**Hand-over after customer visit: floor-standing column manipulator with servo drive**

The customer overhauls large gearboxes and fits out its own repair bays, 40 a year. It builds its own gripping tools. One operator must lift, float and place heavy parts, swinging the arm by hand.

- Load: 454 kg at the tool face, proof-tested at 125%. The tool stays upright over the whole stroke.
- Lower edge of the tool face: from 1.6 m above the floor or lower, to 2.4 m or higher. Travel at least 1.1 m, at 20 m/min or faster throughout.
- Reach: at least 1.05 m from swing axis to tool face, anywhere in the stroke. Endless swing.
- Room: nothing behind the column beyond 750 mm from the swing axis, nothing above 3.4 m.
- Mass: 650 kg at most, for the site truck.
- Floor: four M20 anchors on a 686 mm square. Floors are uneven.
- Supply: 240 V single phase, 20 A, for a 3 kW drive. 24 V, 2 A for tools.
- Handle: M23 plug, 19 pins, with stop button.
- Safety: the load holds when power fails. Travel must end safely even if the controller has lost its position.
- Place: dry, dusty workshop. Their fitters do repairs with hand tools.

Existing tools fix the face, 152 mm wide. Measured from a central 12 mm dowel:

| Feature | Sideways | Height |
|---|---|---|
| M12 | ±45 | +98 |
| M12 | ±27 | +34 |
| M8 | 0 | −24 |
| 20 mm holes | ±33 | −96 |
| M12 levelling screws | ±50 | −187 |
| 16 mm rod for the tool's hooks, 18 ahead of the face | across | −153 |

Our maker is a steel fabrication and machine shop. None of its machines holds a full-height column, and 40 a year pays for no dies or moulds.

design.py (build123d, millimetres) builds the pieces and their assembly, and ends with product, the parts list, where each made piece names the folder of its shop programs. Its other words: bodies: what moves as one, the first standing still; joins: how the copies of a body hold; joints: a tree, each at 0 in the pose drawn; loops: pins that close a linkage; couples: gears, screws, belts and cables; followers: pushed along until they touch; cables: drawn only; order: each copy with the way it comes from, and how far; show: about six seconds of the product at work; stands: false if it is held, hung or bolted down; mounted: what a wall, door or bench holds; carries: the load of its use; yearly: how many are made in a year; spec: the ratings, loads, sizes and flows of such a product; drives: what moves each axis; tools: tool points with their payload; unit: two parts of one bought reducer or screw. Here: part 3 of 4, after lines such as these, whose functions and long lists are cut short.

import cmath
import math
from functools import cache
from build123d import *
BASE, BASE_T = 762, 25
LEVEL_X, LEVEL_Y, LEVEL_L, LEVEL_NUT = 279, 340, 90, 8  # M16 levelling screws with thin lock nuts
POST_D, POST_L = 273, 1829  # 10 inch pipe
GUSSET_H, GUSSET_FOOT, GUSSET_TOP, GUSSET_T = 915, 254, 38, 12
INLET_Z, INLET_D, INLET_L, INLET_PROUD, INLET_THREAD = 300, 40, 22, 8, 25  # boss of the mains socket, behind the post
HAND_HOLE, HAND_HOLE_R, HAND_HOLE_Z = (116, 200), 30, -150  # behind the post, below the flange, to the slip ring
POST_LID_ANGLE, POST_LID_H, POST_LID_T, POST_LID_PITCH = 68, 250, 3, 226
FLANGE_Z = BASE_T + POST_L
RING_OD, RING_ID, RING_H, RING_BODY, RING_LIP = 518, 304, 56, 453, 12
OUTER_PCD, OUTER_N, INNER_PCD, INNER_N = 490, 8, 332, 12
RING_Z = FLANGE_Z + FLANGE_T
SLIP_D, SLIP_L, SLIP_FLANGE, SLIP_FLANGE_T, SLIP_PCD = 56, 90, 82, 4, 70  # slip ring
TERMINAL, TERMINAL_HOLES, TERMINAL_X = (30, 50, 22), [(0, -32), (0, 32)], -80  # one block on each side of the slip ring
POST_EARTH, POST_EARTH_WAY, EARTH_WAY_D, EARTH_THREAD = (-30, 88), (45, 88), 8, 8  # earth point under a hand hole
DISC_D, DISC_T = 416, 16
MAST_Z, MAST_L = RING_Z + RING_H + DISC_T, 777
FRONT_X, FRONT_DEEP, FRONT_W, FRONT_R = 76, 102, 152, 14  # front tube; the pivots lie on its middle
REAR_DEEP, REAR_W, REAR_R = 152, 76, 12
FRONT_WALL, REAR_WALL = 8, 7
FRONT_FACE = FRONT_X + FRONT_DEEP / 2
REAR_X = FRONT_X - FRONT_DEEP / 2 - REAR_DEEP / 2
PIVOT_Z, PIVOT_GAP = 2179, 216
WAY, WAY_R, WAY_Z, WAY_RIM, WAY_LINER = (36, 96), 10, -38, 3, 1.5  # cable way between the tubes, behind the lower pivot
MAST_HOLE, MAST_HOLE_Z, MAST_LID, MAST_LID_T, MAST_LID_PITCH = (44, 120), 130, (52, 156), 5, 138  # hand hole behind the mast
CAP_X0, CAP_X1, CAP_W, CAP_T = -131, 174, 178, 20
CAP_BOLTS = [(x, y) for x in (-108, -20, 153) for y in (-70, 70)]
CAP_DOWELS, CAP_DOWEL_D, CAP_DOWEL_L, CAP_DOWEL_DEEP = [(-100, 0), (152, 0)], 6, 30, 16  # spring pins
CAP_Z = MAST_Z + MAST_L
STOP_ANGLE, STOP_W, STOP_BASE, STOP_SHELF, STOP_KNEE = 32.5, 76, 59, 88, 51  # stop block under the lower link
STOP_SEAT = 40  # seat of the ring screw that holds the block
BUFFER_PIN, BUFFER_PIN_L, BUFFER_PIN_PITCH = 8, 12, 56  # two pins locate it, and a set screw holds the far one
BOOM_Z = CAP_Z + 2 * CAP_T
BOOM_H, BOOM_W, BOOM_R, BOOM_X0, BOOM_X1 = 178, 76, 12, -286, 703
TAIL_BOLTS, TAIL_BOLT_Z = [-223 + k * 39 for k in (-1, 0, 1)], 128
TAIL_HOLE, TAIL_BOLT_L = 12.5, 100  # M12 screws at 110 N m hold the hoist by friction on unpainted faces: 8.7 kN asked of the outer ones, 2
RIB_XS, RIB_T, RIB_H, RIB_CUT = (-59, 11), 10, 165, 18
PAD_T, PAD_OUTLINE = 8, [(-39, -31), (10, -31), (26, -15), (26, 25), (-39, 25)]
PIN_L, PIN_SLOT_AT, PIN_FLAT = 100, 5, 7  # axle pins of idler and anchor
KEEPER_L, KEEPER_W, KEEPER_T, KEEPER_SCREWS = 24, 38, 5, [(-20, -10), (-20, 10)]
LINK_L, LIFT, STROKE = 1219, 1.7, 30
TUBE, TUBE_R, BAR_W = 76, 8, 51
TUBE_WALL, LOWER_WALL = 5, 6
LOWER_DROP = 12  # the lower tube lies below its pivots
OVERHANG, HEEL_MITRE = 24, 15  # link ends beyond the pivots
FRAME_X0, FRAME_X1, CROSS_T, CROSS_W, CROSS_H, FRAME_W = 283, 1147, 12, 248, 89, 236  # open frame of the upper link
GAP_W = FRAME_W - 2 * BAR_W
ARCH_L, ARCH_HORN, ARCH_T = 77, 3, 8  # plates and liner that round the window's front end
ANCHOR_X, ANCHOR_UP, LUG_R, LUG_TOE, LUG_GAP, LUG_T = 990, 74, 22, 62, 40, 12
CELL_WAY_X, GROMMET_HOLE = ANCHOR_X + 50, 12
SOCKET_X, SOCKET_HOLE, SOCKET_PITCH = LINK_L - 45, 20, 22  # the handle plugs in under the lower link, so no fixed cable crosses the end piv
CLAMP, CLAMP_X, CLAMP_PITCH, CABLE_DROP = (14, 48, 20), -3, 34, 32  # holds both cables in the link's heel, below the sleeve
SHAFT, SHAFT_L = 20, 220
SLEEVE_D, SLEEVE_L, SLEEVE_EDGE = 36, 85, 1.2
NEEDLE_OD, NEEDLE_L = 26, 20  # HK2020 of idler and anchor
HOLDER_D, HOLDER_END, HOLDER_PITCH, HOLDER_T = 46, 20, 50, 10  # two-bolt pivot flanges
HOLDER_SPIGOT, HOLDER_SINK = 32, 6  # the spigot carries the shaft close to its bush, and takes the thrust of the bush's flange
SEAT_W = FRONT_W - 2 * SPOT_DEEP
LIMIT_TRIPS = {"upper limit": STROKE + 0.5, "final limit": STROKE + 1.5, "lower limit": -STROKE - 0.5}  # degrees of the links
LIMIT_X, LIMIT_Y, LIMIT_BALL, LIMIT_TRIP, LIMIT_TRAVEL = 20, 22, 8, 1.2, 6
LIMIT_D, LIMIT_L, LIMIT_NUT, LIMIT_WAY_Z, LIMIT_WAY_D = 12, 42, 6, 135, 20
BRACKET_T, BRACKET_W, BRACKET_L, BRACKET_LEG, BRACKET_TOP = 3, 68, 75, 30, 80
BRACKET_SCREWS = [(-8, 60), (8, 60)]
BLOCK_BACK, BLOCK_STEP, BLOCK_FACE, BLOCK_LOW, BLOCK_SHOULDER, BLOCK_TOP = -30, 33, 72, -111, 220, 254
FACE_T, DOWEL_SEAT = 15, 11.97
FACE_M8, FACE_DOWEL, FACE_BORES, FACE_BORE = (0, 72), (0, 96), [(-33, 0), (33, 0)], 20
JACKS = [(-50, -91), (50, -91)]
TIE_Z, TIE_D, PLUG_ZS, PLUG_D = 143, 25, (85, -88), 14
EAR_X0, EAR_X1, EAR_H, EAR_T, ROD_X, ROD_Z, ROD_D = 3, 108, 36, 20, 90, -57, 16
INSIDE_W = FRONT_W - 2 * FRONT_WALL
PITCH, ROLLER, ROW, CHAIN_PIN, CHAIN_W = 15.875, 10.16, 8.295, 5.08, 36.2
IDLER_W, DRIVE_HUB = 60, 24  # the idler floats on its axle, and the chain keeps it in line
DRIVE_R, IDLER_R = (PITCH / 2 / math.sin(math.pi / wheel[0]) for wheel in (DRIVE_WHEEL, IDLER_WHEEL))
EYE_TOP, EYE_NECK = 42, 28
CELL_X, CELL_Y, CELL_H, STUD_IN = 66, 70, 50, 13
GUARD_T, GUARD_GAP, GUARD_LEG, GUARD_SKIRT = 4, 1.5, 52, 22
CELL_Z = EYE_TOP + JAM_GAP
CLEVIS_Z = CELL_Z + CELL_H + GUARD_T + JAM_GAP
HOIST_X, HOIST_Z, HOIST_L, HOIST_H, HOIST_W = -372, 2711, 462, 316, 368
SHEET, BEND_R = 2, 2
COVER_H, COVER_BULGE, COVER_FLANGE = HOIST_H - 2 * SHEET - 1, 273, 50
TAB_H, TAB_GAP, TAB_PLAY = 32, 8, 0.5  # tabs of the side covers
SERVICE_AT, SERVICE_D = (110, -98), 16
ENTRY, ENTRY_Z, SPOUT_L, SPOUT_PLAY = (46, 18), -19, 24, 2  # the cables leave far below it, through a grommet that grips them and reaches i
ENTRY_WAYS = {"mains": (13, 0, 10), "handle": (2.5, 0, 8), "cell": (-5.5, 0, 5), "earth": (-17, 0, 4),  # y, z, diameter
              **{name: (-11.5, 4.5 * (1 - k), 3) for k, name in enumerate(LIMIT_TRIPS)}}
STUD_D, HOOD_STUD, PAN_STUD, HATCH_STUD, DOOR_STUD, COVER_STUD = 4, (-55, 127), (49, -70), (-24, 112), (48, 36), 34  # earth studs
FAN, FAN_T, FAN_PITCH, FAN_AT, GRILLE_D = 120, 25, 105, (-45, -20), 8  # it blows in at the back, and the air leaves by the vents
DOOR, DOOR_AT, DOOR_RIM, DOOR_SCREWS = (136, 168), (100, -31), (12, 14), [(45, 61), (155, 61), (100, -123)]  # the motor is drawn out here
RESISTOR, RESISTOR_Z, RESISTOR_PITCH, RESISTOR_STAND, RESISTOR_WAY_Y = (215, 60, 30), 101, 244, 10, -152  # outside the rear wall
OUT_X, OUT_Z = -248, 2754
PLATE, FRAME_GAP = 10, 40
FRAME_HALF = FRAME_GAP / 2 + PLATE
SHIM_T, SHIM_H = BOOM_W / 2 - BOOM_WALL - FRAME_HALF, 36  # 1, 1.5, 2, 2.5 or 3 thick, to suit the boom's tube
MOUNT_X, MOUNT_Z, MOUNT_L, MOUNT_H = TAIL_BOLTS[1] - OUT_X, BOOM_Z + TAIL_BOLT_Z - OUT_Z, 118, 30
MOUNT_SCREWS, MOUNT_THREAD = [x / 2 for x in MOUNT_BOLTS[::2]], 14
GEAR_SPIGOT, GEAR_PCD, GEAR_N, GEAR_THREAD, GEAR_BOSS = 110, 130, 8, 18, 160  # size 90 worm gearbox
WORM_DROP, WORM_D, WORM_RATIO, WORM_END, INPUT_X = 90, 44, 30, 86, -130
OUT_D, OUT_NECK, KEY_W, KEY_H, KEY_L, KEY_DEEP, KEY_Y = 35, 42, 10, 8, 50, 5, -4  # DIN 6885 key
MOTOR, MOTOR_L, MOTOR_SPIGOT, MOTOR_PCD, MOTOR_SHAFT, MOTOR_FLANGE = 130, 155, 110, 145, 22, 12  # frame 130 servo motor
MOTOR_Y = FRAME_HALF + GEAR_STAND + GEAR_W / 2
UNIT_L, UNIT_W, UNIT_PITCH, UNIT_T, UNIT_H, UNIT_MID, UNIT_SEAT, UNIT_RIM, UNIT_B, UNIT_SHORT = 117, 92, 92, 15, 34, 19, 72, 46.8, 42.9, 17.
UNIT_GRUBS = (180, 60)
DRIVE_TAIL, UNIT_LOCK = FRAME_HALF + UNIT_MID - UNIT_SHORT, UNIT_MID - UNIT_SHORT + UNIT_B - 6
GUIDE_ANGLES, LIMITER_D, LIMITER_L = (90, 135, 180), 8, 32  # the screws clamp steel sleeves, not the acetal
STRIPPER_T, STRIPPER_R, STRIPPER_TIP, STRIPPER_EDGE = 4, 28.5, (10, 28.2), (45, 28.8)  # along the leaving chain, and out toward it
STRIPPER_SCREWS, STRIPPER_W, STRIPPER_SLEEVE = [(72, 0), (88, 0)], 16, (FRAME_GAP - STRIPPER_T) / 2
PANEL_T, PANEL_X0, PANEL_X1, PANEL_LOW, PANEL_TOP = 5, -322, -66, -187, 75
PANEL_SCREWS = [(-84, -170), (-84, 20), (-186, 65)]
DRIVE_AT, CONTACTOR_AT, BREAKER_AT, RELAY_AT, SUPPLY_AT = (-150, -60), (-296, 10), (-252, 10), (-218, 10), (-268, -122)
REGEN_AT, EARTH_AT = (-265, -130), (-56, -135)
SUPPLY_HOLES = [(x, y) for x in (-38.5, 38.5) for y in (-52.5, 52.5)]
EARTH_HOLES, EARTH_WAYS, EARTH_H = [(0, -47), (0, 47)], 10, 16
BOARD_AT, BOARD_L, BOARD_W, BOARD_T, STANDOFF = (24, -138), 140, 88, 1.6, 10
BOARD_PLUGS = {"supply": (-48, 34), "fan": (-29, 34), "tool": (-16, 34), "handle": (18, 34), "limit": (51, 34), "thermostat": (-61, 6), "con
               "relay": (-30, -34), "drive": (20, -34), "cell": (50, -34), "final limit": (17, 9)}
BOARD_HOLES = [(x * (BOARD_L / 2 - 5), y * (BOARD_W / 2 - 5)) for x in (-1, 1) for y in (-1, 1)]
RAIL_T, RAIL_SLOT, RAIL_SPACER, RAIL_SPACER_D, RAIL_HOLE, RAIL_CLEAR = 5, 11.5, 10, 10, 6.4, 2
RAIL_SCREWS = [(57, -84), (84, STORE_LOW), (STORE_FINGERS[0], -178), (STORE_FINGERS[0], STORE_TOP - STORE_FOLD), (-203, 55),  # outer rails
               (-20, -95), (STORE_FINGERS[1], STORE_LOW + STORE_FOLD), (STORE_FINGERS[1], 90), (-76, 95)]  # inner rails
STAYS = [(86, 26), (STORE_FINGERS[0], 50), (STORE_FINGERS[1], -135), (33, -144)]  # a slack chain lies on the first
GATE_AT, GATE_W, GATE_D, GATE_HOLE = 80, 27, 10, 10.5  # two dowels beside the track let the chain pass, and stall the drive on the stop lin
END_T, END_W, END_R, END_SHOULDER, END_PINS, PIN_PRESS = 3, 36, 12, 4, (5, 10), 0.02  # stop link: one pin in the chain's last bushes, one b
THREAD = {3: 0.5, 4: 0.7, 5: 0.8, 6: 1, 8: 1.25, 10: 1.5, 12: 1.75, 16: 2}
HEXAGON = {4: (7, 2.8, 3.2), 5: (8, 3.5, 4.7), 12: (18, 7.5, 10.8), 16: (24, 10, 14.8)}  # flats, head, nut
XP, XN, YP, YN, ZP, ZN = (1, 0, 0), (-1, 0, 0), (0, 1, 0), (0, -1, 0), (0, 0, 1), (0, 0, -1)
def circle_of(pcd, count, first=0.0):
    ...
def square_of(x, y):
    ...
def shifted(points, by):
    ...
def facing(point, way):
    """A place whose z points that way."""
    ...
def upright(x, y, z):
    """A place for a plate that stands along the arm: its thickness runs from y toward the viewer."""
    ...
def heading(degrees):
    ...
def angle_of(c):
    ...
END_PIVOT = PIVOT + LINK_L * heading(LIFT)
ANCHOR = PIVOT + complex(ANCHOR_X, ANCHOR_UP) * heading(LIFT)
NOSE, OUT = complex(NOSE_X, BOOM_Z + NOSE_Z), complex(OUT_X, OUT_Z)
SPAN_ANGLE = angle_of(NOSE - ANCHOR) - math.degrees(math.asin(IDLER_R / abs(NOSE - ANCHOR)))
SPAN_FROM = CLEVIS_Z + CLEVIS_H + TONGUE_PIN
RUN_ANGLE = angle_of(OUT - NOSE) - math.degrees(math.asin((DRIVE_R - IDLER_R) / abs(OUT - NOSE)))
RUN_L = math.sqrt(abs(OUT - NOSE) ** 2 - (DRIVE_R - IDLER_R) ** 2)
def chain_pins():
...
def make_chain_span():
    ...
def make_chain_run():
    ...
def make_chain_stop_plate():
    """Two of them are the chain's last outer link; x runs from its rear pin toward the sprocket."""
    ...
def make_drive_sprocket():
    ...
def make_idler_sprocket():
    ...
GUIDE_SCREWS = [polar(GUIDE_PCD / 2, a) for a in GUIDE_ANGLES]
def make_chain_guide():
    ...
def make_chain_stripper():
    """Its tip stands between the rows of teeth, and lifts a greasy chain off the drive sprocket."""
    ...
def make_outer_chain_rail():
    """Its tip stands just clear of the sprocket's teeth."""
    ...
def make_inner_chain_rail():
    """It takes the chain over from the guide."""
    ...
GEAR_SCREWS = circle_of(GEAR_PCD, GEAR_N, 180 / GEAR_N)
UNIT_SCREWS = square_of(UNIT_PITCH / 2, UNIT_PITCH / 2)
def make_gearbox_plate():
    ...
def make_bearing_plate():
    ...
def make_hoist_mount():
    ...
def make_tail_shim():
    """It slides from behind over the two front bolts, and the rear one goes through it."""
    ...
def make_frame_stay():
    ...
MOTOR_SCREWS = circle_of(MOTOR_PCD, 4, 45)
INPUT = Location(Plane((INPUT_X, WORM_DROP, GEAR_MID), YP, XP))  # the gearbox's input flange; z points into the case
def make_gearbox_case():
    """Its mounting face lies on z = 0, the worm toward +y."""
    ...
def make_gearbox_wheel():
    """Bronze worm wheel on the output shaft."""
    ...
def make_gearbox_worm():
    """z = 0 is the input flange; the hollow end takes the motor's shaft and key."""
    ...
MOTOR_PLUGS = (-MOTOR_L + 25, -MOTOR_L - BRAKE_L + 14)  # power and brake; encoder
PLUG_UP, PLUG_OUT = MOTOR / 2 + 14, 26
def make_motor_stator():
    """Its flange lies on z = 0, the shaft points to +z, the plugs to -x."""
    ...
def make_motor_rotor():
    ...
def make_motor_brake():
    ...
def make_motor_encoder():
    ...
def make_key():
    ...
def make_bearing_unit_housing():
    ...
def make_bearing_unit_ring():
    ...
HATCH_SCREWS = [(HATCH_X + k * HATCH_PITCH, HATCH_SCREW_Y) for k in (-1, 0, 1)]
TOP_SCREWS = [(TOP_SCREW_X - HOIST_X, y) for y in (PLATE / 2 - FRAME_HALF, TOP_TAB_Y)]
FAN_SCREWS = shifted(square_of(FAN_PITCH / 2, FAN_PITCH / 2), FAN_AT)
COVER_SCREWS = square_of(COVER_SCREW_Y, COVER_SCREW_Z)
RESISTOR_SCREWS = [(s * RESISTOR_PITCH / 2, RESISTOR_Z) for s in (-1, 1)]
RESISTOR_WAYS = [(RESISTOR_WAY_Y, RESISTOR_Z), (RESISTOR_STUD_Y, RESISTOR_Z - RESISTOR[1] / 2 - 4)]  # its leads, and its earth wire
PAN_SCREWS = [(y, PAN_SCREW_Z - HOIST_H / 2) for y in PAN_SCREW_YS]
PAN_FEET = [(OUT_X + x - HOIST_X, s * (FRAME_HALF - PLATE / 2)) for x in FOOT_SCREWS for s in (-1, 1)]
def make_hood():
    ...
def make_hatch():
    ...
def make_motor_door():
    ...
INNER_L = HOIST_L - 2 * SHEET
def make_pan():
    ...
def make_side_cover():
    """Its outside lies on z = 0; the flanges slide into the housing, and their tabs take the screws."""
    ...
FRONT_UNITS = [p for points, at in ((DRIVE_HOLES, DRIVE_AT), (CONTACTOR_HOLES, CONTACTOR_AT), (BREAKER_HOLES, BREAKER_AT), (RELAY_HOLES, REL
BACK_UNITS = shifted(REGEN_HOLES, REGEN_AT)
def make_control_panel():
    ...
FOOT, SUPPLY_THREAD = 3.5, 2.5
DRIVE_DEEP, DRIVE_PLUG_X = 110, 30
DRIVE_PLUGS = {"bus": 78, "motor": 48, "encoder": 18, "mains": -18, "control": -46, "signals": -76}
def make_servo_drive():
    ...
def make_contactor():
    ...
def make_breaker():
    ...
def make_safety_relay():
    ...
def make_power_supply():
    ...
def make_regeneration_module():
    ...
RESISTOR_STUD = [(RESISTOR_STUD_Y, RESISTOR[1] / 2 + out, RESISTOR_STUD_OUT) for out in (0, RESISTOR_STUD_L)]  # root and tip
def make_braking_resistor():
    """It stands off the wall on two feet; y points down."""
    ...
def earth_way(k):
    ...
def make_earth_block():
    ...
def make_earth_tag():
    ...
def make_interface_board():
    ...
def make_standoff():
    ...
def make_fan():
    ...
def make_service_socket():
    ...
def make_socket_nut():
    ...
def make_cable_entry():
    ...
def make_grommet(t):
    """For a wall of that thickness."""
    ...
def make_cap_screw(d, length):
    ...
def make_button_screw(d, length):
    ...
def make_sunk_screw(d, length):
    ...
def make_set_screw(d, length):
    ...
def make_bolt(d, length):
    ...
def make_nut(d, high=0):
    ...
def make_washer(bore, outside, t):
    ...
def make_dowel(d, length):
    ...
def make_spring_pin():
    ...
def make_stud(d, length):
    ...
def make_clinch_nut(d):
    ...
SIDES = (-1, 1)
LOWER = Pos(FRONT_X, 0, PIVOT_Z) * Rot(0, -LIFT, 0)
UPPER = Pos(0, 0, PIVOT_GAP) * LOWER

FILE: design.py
BLOCK = Pos(END_PIVOT.real, 0, END_PIVOT.imag)
SWIVEL = Pos(ANCHOR.real, 0, ANCHOR.imag) * Rot(0, 90 - SPAN_ANGLE, 0)  # z runs up the chain
IDLER = upright(NOSE.real, 0, NOSE.imag)
HOIST = Pos(HOIST_X, 0, HOIST_Z)
FRAME = upright(OUT_X, 0, OUT_Z)  # middle of the hoist frame; z toward the panel
FAR, NEAR, PANEL = (FRAME * Pos(0, 0, z) for z in (-FRAME_HALF, FRAME_GAP / 2, FRAME_HALF))
GEAR = facing((OUT_X, FRAME_HALF, OUT_Z), YP)
WHEEL, MOTOR_AT = GEAR * Rot(0, 0, -seated(OUT, DRIVE_R)), GEAR * INPUT
INLET = facing((-POST_D / 2 - INLET_PROUD, 0, BASE_T + INLET_Z), XN)
POST_LID_SCREWS = [facing((-POST_D / 2 - POST_LID_T, 0, FLANGE_Z + HAND_HOLE_Z + z), XN) for z in POST_LID_ZS]
MAST_BACK = facing((REAR_X - REAR_DEEP / 2, 0, MAST_Z + MAST_HOLE_Z), XN)
TERMINALS = [facing((TERMINAL_X, 0, FLANGE_Z), ZN), MAST_BACK * Rot(180, 0, 0)]
TUBE_BACK, UPPER_Z = FRONT_X - FRONT_DEEP / 2 + FRONT_WALL, PIVOT_Z + PIVOT_GAP  # inside of the front tube's rear wall
BRACKETS = [Pos(TUBE_BACK, 0, UPPER_Z) * Rot(turn, 0, 0) for turn in (0, 180)]  # above and below the stub; z points away from it
LIMIT_SEATS = [BRACKETS[k // 2] * Pos(*BRACKET_HOLES[k % 2]) for k in range(len(LIMIT_TRIPS))]
LIMITS = [seat * Pos(0, 0, (TUBE / 2 + LIMIT_BALL / 2 + LIMIT_X * heading(abs(trip)).imag) / heading(trip).real - LIMIT_TRIP) for seat, trip in zip(LIMIT_SEATS, LIMIT_TRIPS.values())]

SOCKET, HEEL = (LOWER * facing((x, 0, LINK_UNDER), ZN) for x in (SOCKET_X, CLAMP_X))
STOP = upright(FRONT_FACE, STOP_W / 2, MAST_Z)
CELL = SWIVEL * Pos(0, 0, CELL_Z)
END_FRONT, END_REAR = chain_pins()[-2:]
END_LINK = upright(END_REAR.real, 0, END_REAR.imag) * Rot(0, 0, angle_of(END_FRONT - END_REAR))
RAIL_ZS = [PLATE + RAIL_SPACER + k * (RAIL_T + RAIL_SPACER) for k in (0, 1)]  # on the gearbox plate
TOOL = BLOCK * facing((BLOCK_FACE, 0, 0), XP)  # the tool face

PIVOTS = [link * upright(x, 0, 0) for x in (0, LINK_L) for link in (LOWER, UPPER)]  # two on the mast, two on the end block
PIVOT_ENDS = [Pos(pivot.position) * facing((0, s * SEAT_W / 2, 0), (0, s, 0)) for pivot in PIVOTS for s in SIDES]
BUSHES = [pivot * facing((0, 0, s * SLEEVE_L / 2), (0, 0, s)) for pivot in PIVOTS for s in SIDES]
NEEDLES = [IDLER * Pos(0, 0, s * ((IDLER_W - NEEDLE_L) / 2 - 1)) for s in SIDES] + [SWIVEL * upright(0, 0, 0)]
AXLES = [IDLER * Pos(0, 0, BOOM_W / 2 + PAD_T), LOWER * upright(ANCHOR_X, -LUG_GAP / 2 - LUG_T, ANCHOR_UP) * Rot(0, 0, 90)]
SET_L = 10
SET_SCREWS = [end * facing((FLAT_X + SET_L, 0, HOLDER_T / 2), XP) for end in PIVOT_ENDS] + [BLOCK * facing((ROD_X + ROD_D / 2 + SET_L, 0, ROD_Z), XP)]
TAIL = [upright(x, 0, BOOM_Z + TAIL_BOLT_Z) for x in TAIL_BOLTS]
WASHER_T, WIDE_WASHER_T, LOCK_T, TOOTHED_T = 2.5, 3, 1, 0.5
UNIT_FEET = [PANEL * Pos(*p, PANEL_T + FOOT) for p in FRONT_UNITS] + [PANEL * facing((*p, -FOOT), ZN) for p in BACK_UNITS]
EARTH_FEET = [PANEL * Pos(*p, FOOT) for p in shifted(EARTH_HOLES, EARTH_AT)]
SUPPLY_FEET = [PANEL * facing((*p, 0), ZN) for p in shifted(SUPPLY_HOLES, SUPPLY_AT)]
POSTS = [PANEL * Pos(*p) for p in shifted(BOARD_HOLES, BOARD_AT)]


def wall(s, y, z, depth=0):
    """A place on the front (1) or rear (-1) wall of the hoist, that far inside; z points out."""
    return HOIST * facing((s * (HOIST_L / 2 - depth), y, z), (s, 0, 0))


FLIP = Rot(180, 0, 0)
ROOF = HOIST * Pos(0, 0, HOIST_H / 2)
DOOR_PLACE = wall(-1, 0, 0, -SHEET) * FLIP
PAN_WALLS = [wall(-1, *p) for p in PAN_SCREWS]
REAR_SCREWS = [wall(-1, *p, -FOOT) for p in RESISTOR_SCREWS] + [wall(-1, *p, -SHEET) for p in DOOR_SCREWS]
COVER_WALLS = [wall(s, *p) for s in SIDES for p in COVER_SCREWS]
SHEET_SCREWS = ([HOIST * facing((*p, -HOIST_H / 2), ZN) for p in PAN_FEET] + PAN_WALLS + [ROOF * Pos(*p) for p in TOP_SCREWS]
                + [ROOF * Pos(*p, SHEET) for p in HATCH_SCREWS])
SHEET_NUTS = [p * Pos(0, 0, -2 * SHEET) * FLIP for p in PAN_WALLS] + [ROOF * Pos(*p, -SHEET) * FLIP for p in HATCH_SCREWS]
COVERS = [HOIST * Rot(0, 0, turn) * facing((0, -HOIST_W / 2, 0), YP) for turn in (0, 180)]
STUDS = [HOIST * Pos(*PAN_STUD, -HOIST_H / 2) * Rot(0, 0, 180), wall(-1, *HOOD_STUD) * FLIP * Rot(0, 0, 90), ROOF * Pos(*HATCH_STUD, SHEET) * FLIP * Rot(0, 0, -90),
         *[cover * facing((0, COVER_H / 2, COVER_STUD), YN) for cover in COVERS],
         DOOR_PLACE * Pos(*DOOR_STUD) * Rot(0, 0, -90)]  # pan, hood, hatch, near and far cover, door; z points inside, y along the wire
EARTH_POINTS = [*[stud * Pos(0, 0, SHEET) for stud in STUDS], wall(-1, 0, RESISTOR_Z) * facing(RESISTOR_STUD[0], YP),
                Pos(*POST_EARTH, FLANGE_TOP) * Rot(0, 0, -90)]  # the sheets, the braking resistor and the pedestal; left bare of paint

if __name__ == "__main__":
    assembly = Compound(children=[
        Location() * make_base_plate(),  # Base plate-1
        Pos(0, 0, BASE_T) * make_post(),  # Post-1
        *[Rot(0, 0, 45 + 90 * k) * upright(POST_D / 2, GUSSET_T / 2, BASE_T) * make_gusset() for k in range(4)],  # Gusset
        INLET * make_inlet_boss(),  # Inlet boss-1
        Pos(0, 0, FLANGE_Z) * make_post_head(),  # Post head-1
        Pos(0, 0, FLANGE_Z) * make_post_flange(),  # Post flange-1
        *[Pos(*p, LEVEL_L) * make_bolt(16, LEVEL_L) for p in square_of(LEVEL_X, LEVEL_Y)],  # Levelling screw
        *[Pos(*p, BASE_T) * make_nut(16, LEVEL_NUT) for p in square_of(LEVEL_X, LEVEL_Y)],  # Levelling nut
        INLET * make_mains_socket(),  # Mains socket-1
        Pos(0, 0, FLANGE_Z) * make_slip_ring_stator(),  # Slip ring stator-1
        Pos(0, 0, FLANGE_Z) * make_slip_ring_rotor(),  # Slip ring rotor-1
        *[facing((*p, FLANGE_Z - SLIP_FLANGE_T), ZN) * make_cap_screw(5, 12) for p in circle_of(SLIP_PCD, 3)],  # Slip ring screw
        *[p * make_mains_terminal() for p in TERMINALS],  # Mains terminal block
        *[p * Pos(*q, FOOT) * make_cap_screw(4, 8) for p in TERMINALS for q in TERMINAL_HOLES],  # Terminal screw with thread lock
        Pos(0, 0, FLANGE_Z + HAND_HOLE_Z) * Rot(0, 0, 270 - POST_LID_ANGLE / 2) * make_post_lid(),  # Post lid-1
        *[p * make_button_screw(6, 12) for p in POST_LID_SCREWS],  # Post lid screw
        EARTH_POINTS[-1] * Pos(0, 0, TOOTHED_T + 1) * make_cap_screw(4, 8),  # Earth screw-1
        Pos(0, 0, RING_Z) * make_slewing_ring_outer(),  # Slewing bearing outer ring-1
        Pos(0, 0, RING_Z) * make_slewing_ring_inner(),  # Slewing bearing inner ring-1
        *[Pos(*p, RING_Z + RING_LIP) * make_cap_screw(16, 50) for p in OUTER_HOLES],  # Outer ring bolt
        *[facing((*p, FLANGE_Z), ZN) * make_nut(16) for p in OUTER_HOLES],  # Outer ring nut

        Pos(0, 0, MAST_Z - DISC_T) * make_foot_disc(),  # Foot disc-1
        Pos(FRONT_X, 0, MAST_Z) * make_mast_front_tube(),  # Mast front tube-1
        Pos(REAR_X, 0, MAST_Z) * make_mast_rear_tube(),  # Mast rear tube-1
        *[p * make_cap_plate() for p in (Pos(0, 0, CAP_Z), Pos(0, 0, BOOM_Z) * FLIP)],  # Cap plate
        *[Pos(*p, MAST_Z) * make_cap_screw(12, 30) for p in INNER_HOLES[1:]],  # Inner ring screw
        STOP * make_stop_block(),  # Stop block-1
        Pos(FRONT_FACE + BUFFER_AT[0], 0, MAST_Z + BUFFER_AT[1]) * Rot(0, STOP_ANGLE, 0) * make_stop_buffer(),  # Stop buffer-1
        STOP * Pos(*BUFFER_GRIP, BUFFER_PINS[0] - BUFFER_PIN / 2 - 6) * FLIP * make_set_screw(5, 6),  # Buffer set screw-1
        Pos(*INNER_HOLES[0], MAST_Z + STOP_SEAT) * make_cap_screw(12, 70),  # Stop block screw-1
        MAST_BACK * make_mast_lid(),  # Mast lid-1
        *[MAST_BACK * Pos(*p, MAST_LID_T) * make_button_screw(5, 12) for p in MAST_LID_SCREWS],  # Mast lid screw
        facing((TUBE_BACK, 0, PIVOT_Z + WAY_Z), XP) * make_way_liner(),  # Cable way liner-1
        *[p * facing((0, 0, LIMIT_WAY_Z), XP) * make_grommet(FRONT_WALL) for p in BRACKETS],  # Mast grommet
        *[p * Pos(0, 0, BRACKET_TOP) * make_limit_bracket() for p in BRACKETS],  # Limit bracket
        *[p * facing((BRACKET_T, *q), XP) * make_cap_screw(5, 10) for p in BRACKETS for q in BRACKET_SCREWS],  # Bracket screw with thread lock
        *[p * make_limit_switch_case() for p in LIMITS],  # Limit switch case
        *[p * make_limit_switch_plunger() for p in LIMITS],  # Limit switch plunger
        *[p * Pos(0, 0, z) * make_nut(LIMIT_D, LIMIT_NUT) for p in LIMIT_SEATS for z in (BRACKET_TOP, BRACKET_TOP - BRACKET_T - LIMIT_NUT)],  # Limit switch nut

        Pos(0, 0, BOOM_Z) * make_boom(),  # Boom-1
        *[Location(Plane((x - s * RIB_T / 2, s * BOOM_W / 2, BOOM_Z), (0, s, 0), (s, 0, 0))) * make_boom_rib() for s in SIDES for x in RIB_XS],  # Boom rib
        IDLER * Pos(0, 0, BOOM_W / 2) * make_axle_pad(),  # Axle pad-1
        *[Pos(*p, CAP_Z + CAP_T + CAP_DOWEL_L / 2) * make_spring_pin() for p in CAP_DOWELS],  # Cap dowel
        *[facing((*p, CAP_Z), ZN) * make_cap_screw(12, 60) for p in CAP_BOLTS],  # Cap bolt
        *[Pos(*p, BOOM_Z) * make_nut(12) for p in CAP_BOLTS],  # Cap nut
        IDLER * Rot(0, 0, seated(NOSE, IDLER_R)) * make_idler_sprocket(),  # Idler sprocket-1
        *[p * make_axle_pin() for p in AXLES],  # Axle pin
        *[p * make_keeper() for p in AXLES],  # Keeper
        *[p * Pos(*q, KEEPER_T) * make_cap_screw(6, 12) for p in AXLES for q in KEEPER_SCREWS],  # Keeper screw with thread lock

        LOWER * make_lower_link(),  # Lower link-1
        *[LOWER * upright(ANCHOR_X, y, ANCHOR_UP) * make_chain_lug() for y in (-LUG_GAP / 2, LUG_GAP / 2 + LUG_T)],  # Chain lug
        LOWER * Pos(CELL_WAY_X, 0, TUBE / 2 - LOWER_DROP) * make_grommet(LOWER_WALL),  # Link grommet-1
        LOWER * Pos(CLAMP_X, 0, LINK_UNDER + LOWER_WALL) * make_cable_clamp(),  # Cable clamp-1
        *[HEEL * Pos(*p) * make_button_screw(4, 12) for p in CLAMP_SCREWS],  # Clamp screw with thread lock
        SOCKET * make_handle_socket(),  # Handle socket-1
        *[SOCKET * Pos(*p, 3) * make_cap_screw(3, 8) for p in SOCKET_SCREWS],  # Socket screw
        UPPER * make_rear_stub(),  # Rear stub-1
        *[UPPER * facing((x, 0, 0), XP) * make_cross_plate() for x in (FRAME_X0, FRAME_X1 - CROSS_T)],  # Cross plate
        *[UPPER * Pos(FRAME_X0 + CROSS_T, s * (GAP_W + BAR_W) / 2, 0) * make_side_bar() for s in SIDES],  # Side bar
        UPPER * Pos(FRAME_X0 + CROSS_T + BAR_W / 2, -GAP_W / 2, 0) * Rot(0, 0, 90) * make_cross_bar(),  # Cross bar-1
        *[UPPER * Pos(FRAME_X1 - CROSS_T, 0, z) * make_window_plate() for z in (-TUBE / 2, TUBE / 2 - ARCH_T)],  # Window plate
        UPPER * Pos(FRAME_X1 - CROSS_T - ARCH_L, 0, 0) * make_window_liner(),  # Window liner-1
        UPPER * Pos(LINK_L, 0, 0) * Rot(0, 0, 180) * make_front_stub(),  # Front stub-1
        UPPER * facing((LINK_L + OVERHANG, 0, 0), XP) * make_link_cap(),  # Link cap-1
        *[p * make_pivot_sleeve() for p in PIVOTS],  # Pivot sleeve
        *[p * make_needle_bearing() for p in NEEDLES],  # Needle bearing
        *[p * make_pivot_bush() for p in BUSHES],  # Pivot bush
        *[upright(*p.position) * make_pivot_shaft() for p in PIVOTS],  # Pivot shaft
        *[p * make_pivot_flange() for p in PIVOT_ENDS],  # Pivot flange
        *[p * Pos(*q, HOLDER_T - HOLDER_SINK) * make_cap_screw(6, 12) for p in PIVOT_ENDS for q in HOLDER_SCREWS],  # Flange screw with thread lock
        *[p * make_set_screw(5, SET_L) for p in SET_SCREWS],  # Set screw

        BLOCK * upright(0, -INSIDE_W / 2, 0) * make_near_block_side(),  # Near block side-1
        BLOCK * upright(0, INSIDE_W / 2, 0) * make_far_block_side(),  # Far block side-1
        TOOL * Pos(0, 0, -FACE_T) * make_tool_plate(),  # Tool plate-1
        *[BLOCK * upright(ROD_X, y, ROD_Z) * make_rod_ear() for y in (-FRONT_W / 2, FRONT_W / 2 + EAR_T)],  # Rod ear
        BLOCK * upright(ROD_X, EAR_T / 2, ROD_Z) * make_rod_lug(),  # Rod lug-1
        BLOCK * upright(ROD_X, 0, ROD_Z) * make_cross_rod(),  # Cross rod-1
        BLOCK * upright(0, 0, TIE_Z) * make_tie_bar(),  # Tie bar-1
        BLOCK * upright(0, -FRONT_W / 2, TIE_Z) * make_washer(13, 37, WIDE_WASHER_T),  # Tie washer-1
        *[BLOCK * facing((0, y, TIE_Z), way) * make_cap_screw(12, 30) for y, way in ((-FRONT_W / 2 - WIDE_WASHER_T, YN), (FRONT_W / 2, YP))],  # Tie screw with thread lock
        *[BLOCK * facing((0, s * FRONT_W / 2, z), (0, s, 0)) * make_hole_plug() for s in SIDES for z in PLUG_ZS],  # Hole plug
        TOOL * Pos(*FACE_DOWEL, 1 - FACE_T) * make_dowel(12, 30),  # Tool dowel-1
        *[TOOL * Pos(*p, -FACE_T) * FLIP * make_set_screw(12, 50) for p in JACKS],  # Jack screw
        *[TOOL * Pos(*p) * make_nut(12) for p in JACKS],  # Jack nut

        SWIVEL * upright(0, 0, 0) * make_anchor_eye(),  # Anchor eye-1
        *[SWIVEL * Pos(0, 0, z) * make_nut(12) for z in (EYE_TOP, CLEVIS_Z - HEXAGON[12][2])],  # Jam nut
        CELL * make_load_cell(),  # Load cell-1
        CELL * Pos(0, 0, CELL_H + GUARD_T) * FLIP * make_cell_guard(),  # Cell guard-1
        *[CELL * facing(p, XN) * Pos(0, 0, GUARD_T) * make_cap_screw(5, 10) for p in GUARD_SCREWS],  # Guard screw with thread lock
        SWIVEL * Pos(0, 0, CLEVIS_Z) * make_chain_block(),  # Chain block-1
        upright(ANCHOR.real, 0, ANCHOR.imag) * make_chain_span(),  # Chain span-1
        FRAME * make_chain_run(),  # Chain run-1
        *[END_LINK * Pos(0, 0, z) * make_chain_stop_plate() for z in (-END_W / 2, END_W / 2 - END_T)],  # Chain stop plate
        END_LINK * Pos(PITCH, 0, -END_W / 2) * make_dowel(END_PINS[0], END_W),  # Chain stop pin-1
        END_LINK * Pos(0, 0, -END_W / 2) * make_dowel(END_PINS[1], END_W),  # Chain stop runner-1

        FAR * make_gearbox_plate(),  # Gearbox plate-1
        GEAR * make_gearbox_case(),  # Gearbox case-1
        WHEEL * make_gearbox_wheel(),  # Gearbox wheel shaft-1
        MOTOR_AT * make_gearbox_worm(),  # Gearbox worm-1
        *[FAR * Pos(*p, PLATE) * make_sunk_screw(10, 25) for p in GEAR_SCREWS],  # Gearbox screw
        MOTOR_AT * make_motor_stator(),  # Motor stator-1
        MOTOR_AT * make_motor_rotor(),  # Motor rotor-1
        MOTOR_AT * make_motor_brake(),  # Motor brake-1
        MOTOR_AT * make_motor_encoder(),  # Motor encoder-1
        *[MOTOR_AT * facing((*p, -MOTOR_FLANGE), ZN) * make_cap_screw(8, 25) for p in MOTOR_SCREWS],  # Motor screw
        WHEEL * Location(Plane((OUT_D / 2 - KEY_DEEP, 0, KEY_Y - FRAME_HALF), ZP, XP)) * make_key(),  # Key-1
        WHEEL * Pos(0, 0, -FRAME_HALF) * make_drive_sprocket(),  # Drive sprocket-1
        FAR * Pos(0, 0, PLATE) * make_chain_guide(),  # Chain guide-1
        *[FAR * Pos(*p, PLATE) * make_washer(6.2, LIMITER_D, LIMITER_L) for p in GUIDE_SCREWS],  # Guide sleeve
        *[FAR * Pos(*p, PLATE + LIMITER_L) * make_cap_screw(6, 40) for p in GUIDE_SCREWS],  # Guide screw
        *[FAR * Pos(*p, PLATE) * make_washer(6.2, LIMITER_D, STRIPPER_SLEEVE) for p in STRIPPER_SCREWS],  # Stripper sleeve
        FAR * Pos(0, 0, PLATE + STRIPPER_SLEEVE) * make_chain_stripper(),  # Chain stripper-1
        *[FAR * Pos(*p, PLATE + STRIPPER_SLEEVE + STRIPPER_T) * make_cap_screw(6, 30) for p in STRIPPER_SCREWS],  # Stripper screw
        *[FAR * Pos(*p, z - RAIL_SPACER) * make_washer(6.2, RAIL_SPACER_D, RAIL_SPACER) for z in RAIL_ZS for p in RAIL_SCREWS],  # Rail spacer
        *[FAR * Pos(0, 0, z) * make_outer_chain_rail() for z in RAIL_ZS],  # Outer chain rail
        *[FAR * Pos(0, 0, z) * make_inner_chain_rail() for z in RAIL_ZS],  # Inner chain rail
        *[FAR * Pos(*p, RAIL_ZS[1] + RAIL_T) * make_cap_screw(6, 40) for p in RAIL_SCREWS],  # Rail screw with thread lock
        *[FAR * Pos(*p) * make_dowel(GATE_D, 2 * FRAME_HALF) for p in GATE],  # Gate dowel
        *[FRAME * Pos(*p) * make_frame_stay() for p in STAYS],  # Frame stay
        NEAR * make_bearing_plate(),  # Bearing plate-1
        FAR * Pos(MOUNT_X, MOUNT_Z, PLATE) * make_hoist_mount(),  # Hoist mount-1
        *[PANEL * Pos(MOUNT_X + x, MOUNT_Z) * make_sunk_screw(8, 20) for x in MOUNT_SCREWS],  # Mount screw
        *[PANEL * Pos(*p) * make_sunk_screw(8, 60) for p in STAYS],  # Stay screw
        PANEL * make_bearing_unit_housing(),  # Outboard bearing housing-1
        PANEL * make_bearing_unit_ring(),  # Outboard bearing ring-1
        *[PANEL * Rot(0, 0, a) * facing((OUT_D / 2 - 0.015 + 8, 0, UNIT_LOCK), XP) * make_set_screw(8, 8) for a in UNIT_GRUBS],  # Bearing set screw
        *[PANEL * Pos(*p, UNIT_T) * make_washer(13, 18, LOCK_T) for p in UNIT_SCREWS],  # Bearing washer
        *[PANEL * Pos(*p, UNIT_T + LOCK_T) * make_bolt(12, 25) for p in UNIT_SCREWS],  # Bearing bolt
        *[p * FLIP * Pos(0, 0, BOOM_W / 2 + WASHER_T) * make_cap_screw(12, TAIL_BOLT_L) for p in TAIL],  # Tail bolt
        *[FRAME * Pos(MOUNT_X, MOUNT_Z, z) * make_tail_shim() for z in (-FRAME_HALF - SHIM_T, FRAME_HALF)],  # Tail shim
        *[p * Pos(0, 0, z) * make_washer(13, 24, WASHER_T) for z in (BOOM_W / 2, -BOOM_W / 2 - WASHER_T) for p in TAIL],  # Tail washer
        *[p * Pos(0, 0, BOOM_W / 2 + WASHER_T) * make_nut(12) for p in TAIL],  # Tail nut

        PANEL * make_control_panel(),  # Control panel-1
        *[PANEL * Pos(*p, PANEL_T) * make_cap_screw(6, 12) for p in PANEL_SCREWS],  # Panel screw with thread lock
        PANEL * Pos(*DRIVE_AT, PANEL_T) * make_servo_drive(),  # Servo drive-1
        PANEL * Pos(*CONTACTOR_AT, PANEL_T) * make_contactor(),  # Contactor-1
        PANEL * Pos(*BREAKER_AT, PANEL_T) * make_breaker(),  # Circuit breaker-1
        PANEL * Pos(*RELAY_AT, PANEL_T) * make_safety_relay(),  # Safety relay-1
        PANEL * Pos(*SUPPLY_AT, PANEL_T) * make_power_supply(),  # Power supply-1
        PANEL * Pos(*REGEN_AT) * Rot(0, 180, 0) * make_regeneration_module(),  # Regeneration module-1
        PANEL * Pos(*EARTH_AT) * make_earth_block(),  # Earth block-1
        *[p * make_cap_screw(4, 8) for p in UNIT_FEET + EARTH_FEET],  # Unit screw with thread lock
        *[p * make_washer(3.1, 5.6, LOCK_T) for p in SUPPLY_FEET],  # Supply lock washer
        *[p * Pos(0, 0, LOCK_T) * make_cap_screw(3, 8) for p in SUPPLY_FEET],  # Supply screw
        *[p * make_standoff() for p in POSTS],  # Standoff
        PANEL * Pos(*BOARD_AT, STANDOFF) * make_interface_board(),  # Interface board-1

        *[p * Pos(0, 0, STANDOFF + BOARD_T) * make_cap_screw(3, 6) for p in POSTS],  # Board screw

        HOIST * Pos(0, 0, -HOIST_H / 2) * make_pan(),  # Pan-1
        HOIST * make_hood(),  # Hood-1
        ROOF * make_hatch(),  # Hatch-1
        *[p * make_clinch_nut(5) for p in SHEET_NUTS],  # Sheet nut
        *[p * make_button_screw(5, 12) for p in SHEET_SCREWS],  # Sheet screw with thread lock
        wall(-1, *FAN_AT, SHEET) * FLIP * make_fan(),  # Fan-1
        *[wall(-1, *p) * make_button_screw(4, 35) for p in FAN_SCREWS],  # Fan screw
        *[wall(-1, *p, SHEET + FAN_T) * FLIP * make_nut(4) for p in FAN_SCREWS],  # Fan nut
        wall(-1, 0, RESISTOR_Z) * make_braking_resistor(),  # Braking resistor-1
        *[wall(-1, *p) * make_grommet(SHEET) for p in RESISTOR_WAYS],  # Hood grommet
        DOOR_PLACE * make_motor_door(),  # Motor door-1
        *[wall(-1, *p, SHEET) * FLIP * make_clinch_nut(5) for p in RESISTOR_SCREWS + DOOR_SCREWS],  # Rear wall nut
        *[p * make_button_screw(5, 12) for p in REAR_SCREWS],  # Rear wall screw with thread lock
        wall(1, *SERVICE_AT) * make_service_socket(),  # Service socket-1
        wall(1, *SERVICE_AT, SHEET) * FLIP * make_socket_nut(),  # Service socket nut-1
        wall(1, 0, ENTRY_Z) * make_cable_entry(),  # Cable entry grommet-1
        *[p * make_side_cover() for p in COVERS],  # Side cover
        *[p * Pos(0, 0, -2 * SHEET - TAB_PLAY) * FLIP * make_clinch_nut(6) for p in COVER_WALLS],  # Cover nut
        *[p * make_button_screw(6, 12) for p in COVER_WALLS],  # Cover screw
        *[p * make_stud(STUD_D, 10) for p in STUDS],  # Earth stud
        *[p * make_washer(4.3, 8, TOOTHED_T) for p in EARTH_POINTS],  # Earth lock washer
        *[p * Pos(0, 0, TOOTHED_T) * make_earth_tag() for p in EARTH_POINTS],  # Earth tag
        *[p * Pos(0, 0, TOOTHED_T + 1) * make_nut(4) for p in EARTH_POINTS[:-1]],  # Earth nut
    ])


# ================================================================ Product
def made(folder, material="mild steel S235", finish="#d80c0c paint", **more):
    return {"folder": folder, "material": material, "finish": finish, **more}


def bought(name, material, finish, grams, **more):
    return {"bought": name, "material": material, "finish": finish, "grams": grams, **more}


def standard(name, finish="zinc steel"):
    return {"bought": name, "finish": finish}


def thread(d, start, end, male=False, pitch=None):
    return {"male": male, "d": d, "pitch": pitch or THREAD[d], "from": list(start), "to": list(end)}


def copies(name, *numbers):
    return [f"{name}-{k}" for k in numbers or [1]]


def every(name, count):
    return copies(name, *range(1, count + 1))


def ones(*names):
    return [f"{name}-1" for name in names]


def put(what, way=ZP, travel=60):
    return {"put": [what] if isinstance(what, str) else what, "from": list(way), "travel": travel}


def led(what, *path):
    """Put in by several straight moves, from its place outward."""
    return {"put": [what] if isinstance(what, str) else what, "path": [list(p) for p in path]}


def singly(names, way, travel):
    return [put(name, way, travel) for name in names]


def group(name, *steps):
    return {"group": name, "steps": list(steps)}


def placed(*steps):
    """All copies that these steps put in."""
    return [c for step in steps for c in (placed(*step["steps"]) if "group" in step else step["put"]) if c[0] != "@"]


def toward(place, way=ZP):
    return tuple((place * Pos(*way)).position - place.position)


def joined(kind, first, others):
    return [[first, other, kind] for other in others]


def hinge(name, on, moves, place, axis=YN, **more):
    return {"name": name, "type": "hinge", "on": on, "moves": moves, "at": list(place.position), "axis": list(axis), **more}


def pivot_steps(k):
    """Flanges and shaft of pivot k; its near end has the odd numbers. The shaft lines the flanges up before they are screwed down."""
    ends = ((2 * k - 1, YN), (2 * k, YP))
    return [*[put(f"Pivot flange-{end}", way, 40) for end, way in ends], put(f"Pivot shaft-{k}", YN, SHAFT_L + 10),
            *[put(copies("Flange screw with thread lock", 2 * end - 1, 2 * end), way, 30) for end, way in ends], *singly(copies("Set screw", 2 * k - 1, 2 * k), XP, 20)]


def limit_steps(k, *switches):
    """Bracket k with those switches, through the upper window."""
    out, back = toward(BRACKETS[k - 1]), toward(BRACKETS[k - 1], ZN)
    fitted = [step for n in switches for step in (put(f"Limit switch nut-{2 * n - 1}", out, 40), put([f"Limit switch {part}-{n}" for part in ("case", "plunger")], back),
                                                  put(f"Limit switch nut-{2 * n}", back))]
    return [led(f"Mast grommet-{k}", (20, 0, 0), (0, 0, 100 * back[2]), (100, 0, 0)), group(f"limit switches {k}", put(f"Limit bracket-{k}"), *fitted),
            led(f"@limit switches {k}", (3, 0, 0), (0, 0, 50 * back[2]), (120, 0, 0)), put(copies("Bracket screw with thread lock", 2 * k - 1, 2 * k), XP, 20)]


def sleeve_steps(name, *pivots):
    return [put(copies(name, *[2 * k - 1 for k in pivots]), YP, 30), put(copies(name, *[2 * k for k in pivots]), YN, 30)]


def axle_steps(k):
    slide = toward(AXLES[k - 1], XN)
    return [put(f"Axle pin-{k}", YN, PIN_L + 10), put(f"Keeper-{k}", slide, 12), put(copies("Keeper screw with thread lock", 2 * k - 1, 2 * k), YN, 20)]


def earth_steps(k):
    inside, outside = toward(STUDS[k - 1]), toward(STUDS[k - 1], ZN)
    return [put(f"Earth stud-{k}", outside, 12), *singly([f"Earth {part}-{k}" for part in ("lock washer", "tag", "nut")], inside, 12)]


LINK_UP, LINK_OUT, CHAIN_UP = toward(LOWER), toward(LOWER, XP), toward(SWIVEL)
SLIP_RING, SLEWING_RING = ones("Slip ring stator", "Slip ring rotor"), ones("Slewing bearing outer ring", "Slewing bearing inner ring")
GEARBOX, OUTBOARD = ones("Gearbox case", "Gearbox wheel shaft", "Gearbox worm"), ones("Outboard bearing housing", "Outboard bearing ring")
SERVO = ones("Motor stator", "Motor rotor", "Motor brake", "Motor encoder")

PLUNGERS, STOP_LINK = every("Limit switch plunger", len(LIMITS)), every("Chain stop plate", 2) + ones("Chain stop pin", "Chain stop runner")
PEDESTAL_STEPS = [
    put("Base plate-1"), put("Post-1"), put(every("Gusset", 4)), group("post head", put("Post head-1"), put("Post flange-1")), put("@post head"), put("Inlet boss-1", XN),
    put(every("Levelling nut", 4)), put(every("Levelling screw", 4)), put("Mains socket-1", XN), *singly(["Earth lock washer-8", "Earth tag-8", "Earth screw-1"], ZP, 20),
    put(SLEWING_RING), put(every("Outer ring bolt", OUTER_N)), *singly(every("Outer ring nut", OUTER_N), ZN, 30)]
SLIP_STEPS = [
    *[led(what, (0, 0, HAND_HOLE_Z), (-POST_D, 0, 0)) for what in ("Mains terminal block-1", *every("Terminal screw with thread lock", 2), SLIP_RING, *every("Slip ring screw", 3))],
    put("Post lid-1", XN), put(every("Post lid screw", 2), XN, 20)]
MAST_STEPS = [
    group("mast", put("Foot disc-1"), put("Mast front tube-1"), put("Mast rear tube-1"), put("Cap plate-1"), put(every("Cap dowel", 2)), put("Cable way liner-1", XP, 110),
          *limit_steps(1, 1, 2), *limit_steps(2, 3)),
    put("@mast"), *singly(every("Inner ring screw", INNER_N - 1), ZP, 40), put("Stop block-1", XP), put("Stop block screw-1", ZP, 180),
    put("Stop buffer-1", toward(STOP, STOP_UP), 20), put("Buffer set screw-1", YP, 15)]
MAST_LID_STEPS = [
    group("mast lid", put("Mast lid-1"), put("Mains terminal block-2", XP), put(copies("Terminal screw with thread lock", 3, 4), XP, 20)),
    put("@mast lid", XN), put(every("Mast lid screw", 2), XN, 20)]
LOWER_STEPS = [
    group("lower link", put("Lower link-1"), put(copies("Pivot sleeve", 1, 3), YN, 100), put(every("Chain lug", 2), LINK_UP), *sleeve_steps("Pivot bush", 1, 3),
          put("Link grommet-1", LINK_UP, 15), put("Cable clamp-1", toward(LOWER, XN), 50), put(every("Clamp screw with thread lock", 2), toward(HEEL), 20),
          put("Handle socket-1", toward(SOCKET), 40), put(every("Socket screw", 4), toward(SOCKET), 20)),
    put("@lower link", LINK_OUT, 120)]
UPPER_STEPS = [
    group("upper link", put("Cross plate-1"), put(every("Side bar", 2), LINK_OUT), put("Cross bar-1", LINK_UP, 90), put("Cross plate-2", LINK_OUT),
          put("Window plate-1", toward(LOWER, ZN)), put("Window liner-1", LINK_UP, 90), put("Window plate-2", LINK_UP), put("Rear stub-1", toward(LOWER, XN)), put("Front stub-1", LINK_OUT),
          put("Link cap-1", LINK_OUT), put(copies("Pivot sleeve", 2, 4), YN, 100), *sleeve_steps("Pivot bush", 2, 4)),
    put("@upper link", LINK_OUT, 120)]
BLOCK_SIDES = ones("Near block side", "Far block side")
BLOCK_STEPS = [
    group("end block", put("Tool plate-1"), put(BLOCK_SIDES, XN), put("Rod lug-1", XP), put("Rod ear-1", YN), put("Rod ear-2", YP),
          put("Cross rod-1", YN, ROD_L + 10), put("Set screw-9", XP, 20), put("Tool dowel-1", XP), put(every("Jack screw", 2), XN), put(every("Jack nut", 2), XP),
          put("Tie bar-1", XN), put("Tie washer-1", YN), put("Tie screw with thread lock-1", YN), put("Tie screw with thread lock-2", YP), put(copies("Hole plug", 1, 2), YN), put(copies("Hole plug", 3, 4), YP)),
    put("@end block", XP, 100), *pivot_steps(3), *pivot_steps(4)]
BOOM_STEPS = [
    group("boom", put("Cap plate-2"), put("Boom-1"), put(every("Boom rib", 4)), put("Axle pad-1", YN),
          group("idler", put("Idler sprocket-1"), *sleeve_steps("Needle bearing", 1)), put("@idler", XP, 90), *axle_steps(1)),
    put("@boom"), *singly(every("Cap bolt", len(CAP_BOLTS)), ZN, 60), put(every("Cap nut", len(CAP_BOLTS)), ZP, 30)]
PANEL_STEPS = [
    put("Control panel-1"), put(ones("Servo drive", "Contactor", "Circuit breaker", "Safety relay", "Power supply"), YN), put(every("Unit screw with thread lock", len(FRONT_UNITS)), YN, 20),
    put(every("Supply lock washer", 4), YP, 20), put(every("Supply screw", 4), YP, 20), put("Regeneration module-1", YP),
    put(copies("Unit screw with thread lock", *range(len(FRONT_UNITS) + 1, len(UNIT_FEET) + 1)), YP, 20)]
HOOD_STEPS = [
    put("Hood-1"), put(copies("Sheet nut", 3, 4, 5), ZN, 10), put(every("Rear wall nut", len(REAR_SCREWS)), XP, 10), *earth_steps(2), put("Cable entry grommet-1", XP, 15),
    put("Fan-1", XP, 30), put(every("Fan screw", 4), XN), put(every("Fan nut", 4), XP, 15),
    put(every("Hood grommet", 2), XN, 15), put("Braking resistor-1", XN), put(every("Rear wall screw with thread lock", 2), XN, 20),
    *singly([f"Earth {part}-7" for part in ("lock washer", "tag", "nut")], ZN, 12)]
RAIL_N = len(RAIL_SCREWS)
STORE_STEPS = [
    put(every("Rail spacer", RAIL_N), YN), put(ones("Outer chain rail", "Inner chain rail"), YN), put(every("Stripper sleeve", 2), YN),
    led("Chain stripper-1", (8, 0, -8), (60, 0, 0), (0, -60, 0)), put(every("Stripper screw", 2), YN),
    put(every("Rail spacer", 2 * RAIL_N)[RAIL_N:], YN), put(["Outer chain rail-2", "Inner chain rail-2"], YN), put(every("Rail screw with thread lock", RAIL_N), YN)]
HOIST_STEPS = [
    group("hoist", put(GEARBOX), put(SERVO, XN, 70), put(every("Motor screw", 4), XN, 30),
          group("gearbox plate", put("Gearbox plate-1"), put(every("Gate dowel", 2), YN)), put("@gearbox plate", YN, 130), put(every("Gearbox screw", GEAR_N), YN, 30),
          put("Key-1", toward(WHEEL, XP), 12), put("Drive sprocket-1", YN, 100), put("Chain guide-1", YN), put(every("Guide sleeve", 3), YN), put(every("Guide screw", 3), YN),
          *STORE_STEPS, put(every("Frame stay", len(STAYS)), YN),
          group("bearing plate", put("Bearing plate-1"), put("Hoist mount-1", YP), put(every("Mount screw", 2), YN, 30)), put("@bearing plate", YN, 70),
          put(every("Stay screw", len(STAYS)), YN, 70), put(OUTBOARD, YN), put(every("Bearing washer", 4), YN), put(every("Bearing bolt", 4), YN),
          *[put(f"Bearing set screw-{k + 1}", toward(PANEL * Rot(0, 0, a), XP), 10) for k, a in enumerate(UNIT_GRUBS)],
          put("Earth block-1", YN), put(copies("Unit screw with thread lock", len(UNIT_FEET) + 1, len(UNIT_FEET) + 2), YN, 20),
          put(every("Standoff", 4), YN, 20), put("Interface board-1", YN), put(every("Board screw", 4), YN, 20),
          group("panel", *PANEL_STEPS), put("@panel", YN), put(every("Panel screw with thread lock", 3), YN, 20),
          group("hood", *HOOD_STEPS), put("@hood", ZP, HOIST_H + 60),
          group("hatch", put("Hatch-1"), *earth_steps(3)), put("@hatch"), put(copies("Sheet screw with thread lock", *range(7, 12)), ZP, 20),
          group("door", put("Motor door-1"), *earth_steps(6)), put("@door", XN), put(copies("Rear wall screw with thread lock", 3, 4, 5), XN, 20),
          put("Service socket-1", XP, 20), put("Service socket nut-1", XN, 12)),
    put("@hoist", XN, 170), put(copies("Tail washer", 4, 5, 6), YP, 30), put(copies("Tail bolt", 2, 3), YP, 110),
    put(every("Tail shim", 2), XN, 130), put("Tail bolt-1", YP, 110), put(every("Tail washer", 3), YN, 30), put(every("Tail nut", 3), YN, 30)]
ANCHOR_STEPS = [
    group("anchor", put("Load cell-1"), put("Cell guard-1", CHAIN_UP, 90), put(every("Guard screw with thread lock", 2), toward(SWIVEL, XN), 20),
          put("Jam nut-2", CHAIN_UP, 30), put("Chain block-1", CHAIN_UP, 30), put("Jam nut-1", toward(SWIVEL, ZN), 30), put("Anchor eye-1", toward(SWIVEL, ZN), 30), put("Needle bearing-3", YN)),
    put("@anchor", CHAIN_UP, 70)]
CHAIN_STEPS = [  # the chain is fed through the store from behind, and the sprocket draws its front end out
    group("chain", put("Chain run-1"), put("Chain stop pin-1", YN), put("Chain stop plate-1", YP), put("Chain stop runner-1", YN), put("Chain stop plate-2", YN)),
    {"put": ["@chain"], "in_place": "threaded"}, {"put": ones("Chain span"), "in_place": "threaded"}]
COVER_STEPS = [
    group("pan", put("Pan-1"), put(every("Sheet nut", 2), XP, 10), *earth_steps(1)), put("@pan", ZN, 210),
    put(every("Sheet screw with thread lock", 4), ZN, 20), put(copies("Sheet screw with thread lock", 5, 6), XN, 20),
    group("near cover", put("Side cover-1"), put(copies("Cover nut", 1, 4), XP, 10), put(copies("Cover nut", 5, 8), XN, 10), *earth_steps(4)), put("@near cover", YN),
    group("far cover", put("Side cover-2"), put(copies("Cover nut", 2, 3), XP, 10), put(copies("Cover nut", 6, 7), XN, 10), *earth_steps(5)), put("@far cover", YP),
    put(copies("Cover screw", 1, 2, 3, 4), XN, 20), put(copies("Cover screw", 5, 6, 7, 8), XP, 20)]
WHEEL_BODY = ones("Gearbox wheel shaft", "Key", "Drive sprocket", "Outboard bearing ring") + every("Bearing set screw", 2)
ROTOR_BODY, IDLER_BODY = ones("Motor rotor", "Gearbox worm"), ["Idler sprocket-1", *every("Needle bearing", 2)]


def cable(d, finish, *corners):
    """Straight runs from corner to corner, each (body, place, point), with round bends."""
    points = [(body, (place * Pos(*p)).position) for body, place, p in corners]
    through = []
    for k, ((a, p), (b, q)) in enumerate(zip(points, points[1:])):
        way, ease = (q - p).normalized(), min(4 * d, 0.48 * (q - p).length)
        through += [[a, list(p + way * ease * (k > 0)), list(way)], [b, list(q - way * ease * (k < len(points) - 2)), list(way)]]
    return {"d": d, "finish": finish, "through": through}


def on(body, place, *points):
    return [(body, place, p) for p in points]


def lead(d, finish, *points):
    """A cable in the hoist, measured on the panel."""
    return cable(d, finish, *on("mast", PANEL, *points))


def hop(start, end, high):
    """From one terminal on the panel, out to that height, and into another."""
    return [start, (*start[:2], high), (*end[:2], high), end]


def terminal(at, x, y, z):
    return at[0] + x, at[1] + y, PANEL_T + z


def board_plug(name):
    return *shifted([BOARD_PLUGS[name]], BOARD_AT)[0], STANDOFF + BOARD_T + 12


def drive_plug(name, side=1):
    return terminal(DRIVE_AT, DRIVE_PLUG_X + 9 * side, DRIVE_PLUGS[name], DRIVE_DEEP + 8)


def under_the_drive(name, high, x):
    """From a plug of the board, out to that height, and along below the drive."""
    plug = board_plug(name)
    return [plug, (*plug[:2], high), (-90, UNDER_DRIVE, high), (x, UNDER_DRIVE, high)]


def over_the_panel(x, z, high=None):
    """Up the front of the panel from x, and over its top at z."""
    return [(x, z, high or PLUG_HIGH), (CROSSING_X, z, high or PLUG_HIGH), (CROSSING_X, z, -15)]


def to_motor(plug):
    at = INPUT_X + MOTOR_PLUGS[plug], PLUG_UP - WORM_DROP
    return [(*at, -55), (*at, PLUG_OUT - FRAME_HALF - MOTOR_Y)]


def to_resistor(dz):
    """From behind the panel, out through the rear wall's grommet, and into the resistor's end."""
    z = RESISTOR_Z + dz
    inside = HOIST_X - OUT_X - INNER_L / 2 + 20, HOIST_Z - OUT_Z + z
    return on("mast", PANEL, (*inside, -15), (*inside, -RESISTOR_WAY_Y - FRAME_HALF)) + [
        ("mast", wall(-1, y, z, -RESISTOR_STAND - RESISTOR[2] / 2), (0, 0, 0)) for y in (RESISTOR_WAY_Y, -RESISTOR[0] / 2)]


def down_the_mast(name, turn, *start):
    """From a place in the hoist through the frame's notch and the grommet's spout into the rear tube."""
    y, z = ENTRY_WAYS[name][0], CABLE_Z + ENTRY_WAYS[name][1]
    return on("mast", PANEL, *start, (turn, z - OUT_Z, start[-1][2])) + on("mast", WORLD, (OUT_X + turn, y, z), (DOWN_X, y, z))


def limit_lead(k, name):
    """From the board down the rear tube, through a grommet, and into the end of switch k."""
    x, y, z = board_plug(name if name in BOARD_PLUGS else "limit")
    side, way = math.copysign(1.7, BRACKET_HOLES[k % 2][1]), UPPER_Z + math.copysign(LIMIT_WAY_Z, LIMIT_TRIPS[name])
    return cable(ENTRY_WAYS[name][2], BLACK, *down_the_mast(name, 90, *[(x + 3 * (k - 1), y, high) for high in (z, 44 + 4 * k)]), *on("mast", WORLD, (DOWN_X, ENTRY_WAYS[name][0], way)),
                 *on("mast", BRACKETS[k // 2], *[(along, side, LIMIT_WAY_Z) for along in (-50, 20)]), *on("mast", LIMIT_SEATS[k], (0, 0, LIMIT_WAY_Z)),
                 *on("mast", LIMITS[k], (0, 0, LIMIT_TRAVEL + LIMIT_L)))


def mains_pole(k, x, end, reach):
    """Into one end of terminal block k."""
    return on(("pedestal", "mast")[k], TERMINALS[k], *[(x, end * (TERMINAL[1] / 2 + out), 14) for out in (reach, 0)])


def along_the_link(name):
    """It hangs in a belly in the rear tube, which gives the pivot its slack, and is clamped in the link's heel."""
    y = ENTRY_WAYS[name][0]
    return (on("mast", WORLD, *[(x, y, PIVOT_Z + z) for x, z in ((DOWN_X, 200), (-105, 20), (-95, -50), (-45, -70))])
            + on("lower link", LOWER, (-70, y, -CABLE_DROP), (CLAMP_X, y, -CABLE_DROP), (60, y, -CABLE_DROP)))


def earth_block(k, *heights):
    """A way of the earth block, and points straight out from it."""
    return [(*shifted([earth_way(k)], EARTH_AT)[0], z) for z in (EARTH_H - 4, *heights)]


def earth_lead(k, *points):
    """From the earth block to the tag of earth point k."""
    return cable(4, EARTH, *on("mast", PANEL, *points), *on("mast", EARTH_POINTS[k], *TAG_END))


def paid_out(y):
    """One row of the chain's plates, from the drive sprocket over the idler to the anchor: its length follows the lift."""
    def at(body, centre, r, angle):
        p, way = centre + r * heading(angle - 90), -heading(angle)
        return [body, [p.real, y, p.imag], [way.real, 0, way.imag]]
    wrap = [at(body, NOSE, IDLER_R, RUN_ANGLE + k * (SPAN_ANGLE - RUN_ANGLE) / 3) for k, body in enumerate(("idler", "mast", "mast", "mast"))]
    ends = [at(body, ANCHOR + (SPAN_FROM + k * PITCH) * heading(SPAN_ANGLE), 0, SPAN_ANGLE) for k, body in ((2, "anchor"), (1, "lower link"))]
    run = [at("mast", OUT - along * heading(RUN_ANGLE), DRIVE_R, RUN_ANGLE) for along in (60, RUN_L - 60)]
    return {"d": 5, "finish": CHAIN_STEEL, "through": [at("drive sprocket", OUT, DRIVE_R, RUN_ANGLE), *run, *wrap, *ends] if y == 0 else [*run, *wrap[1:], ends[0]]}


WORLD, CABLE_Z, DOWN_X = Location(), HOIST_Z + ENTRY_Z, -75
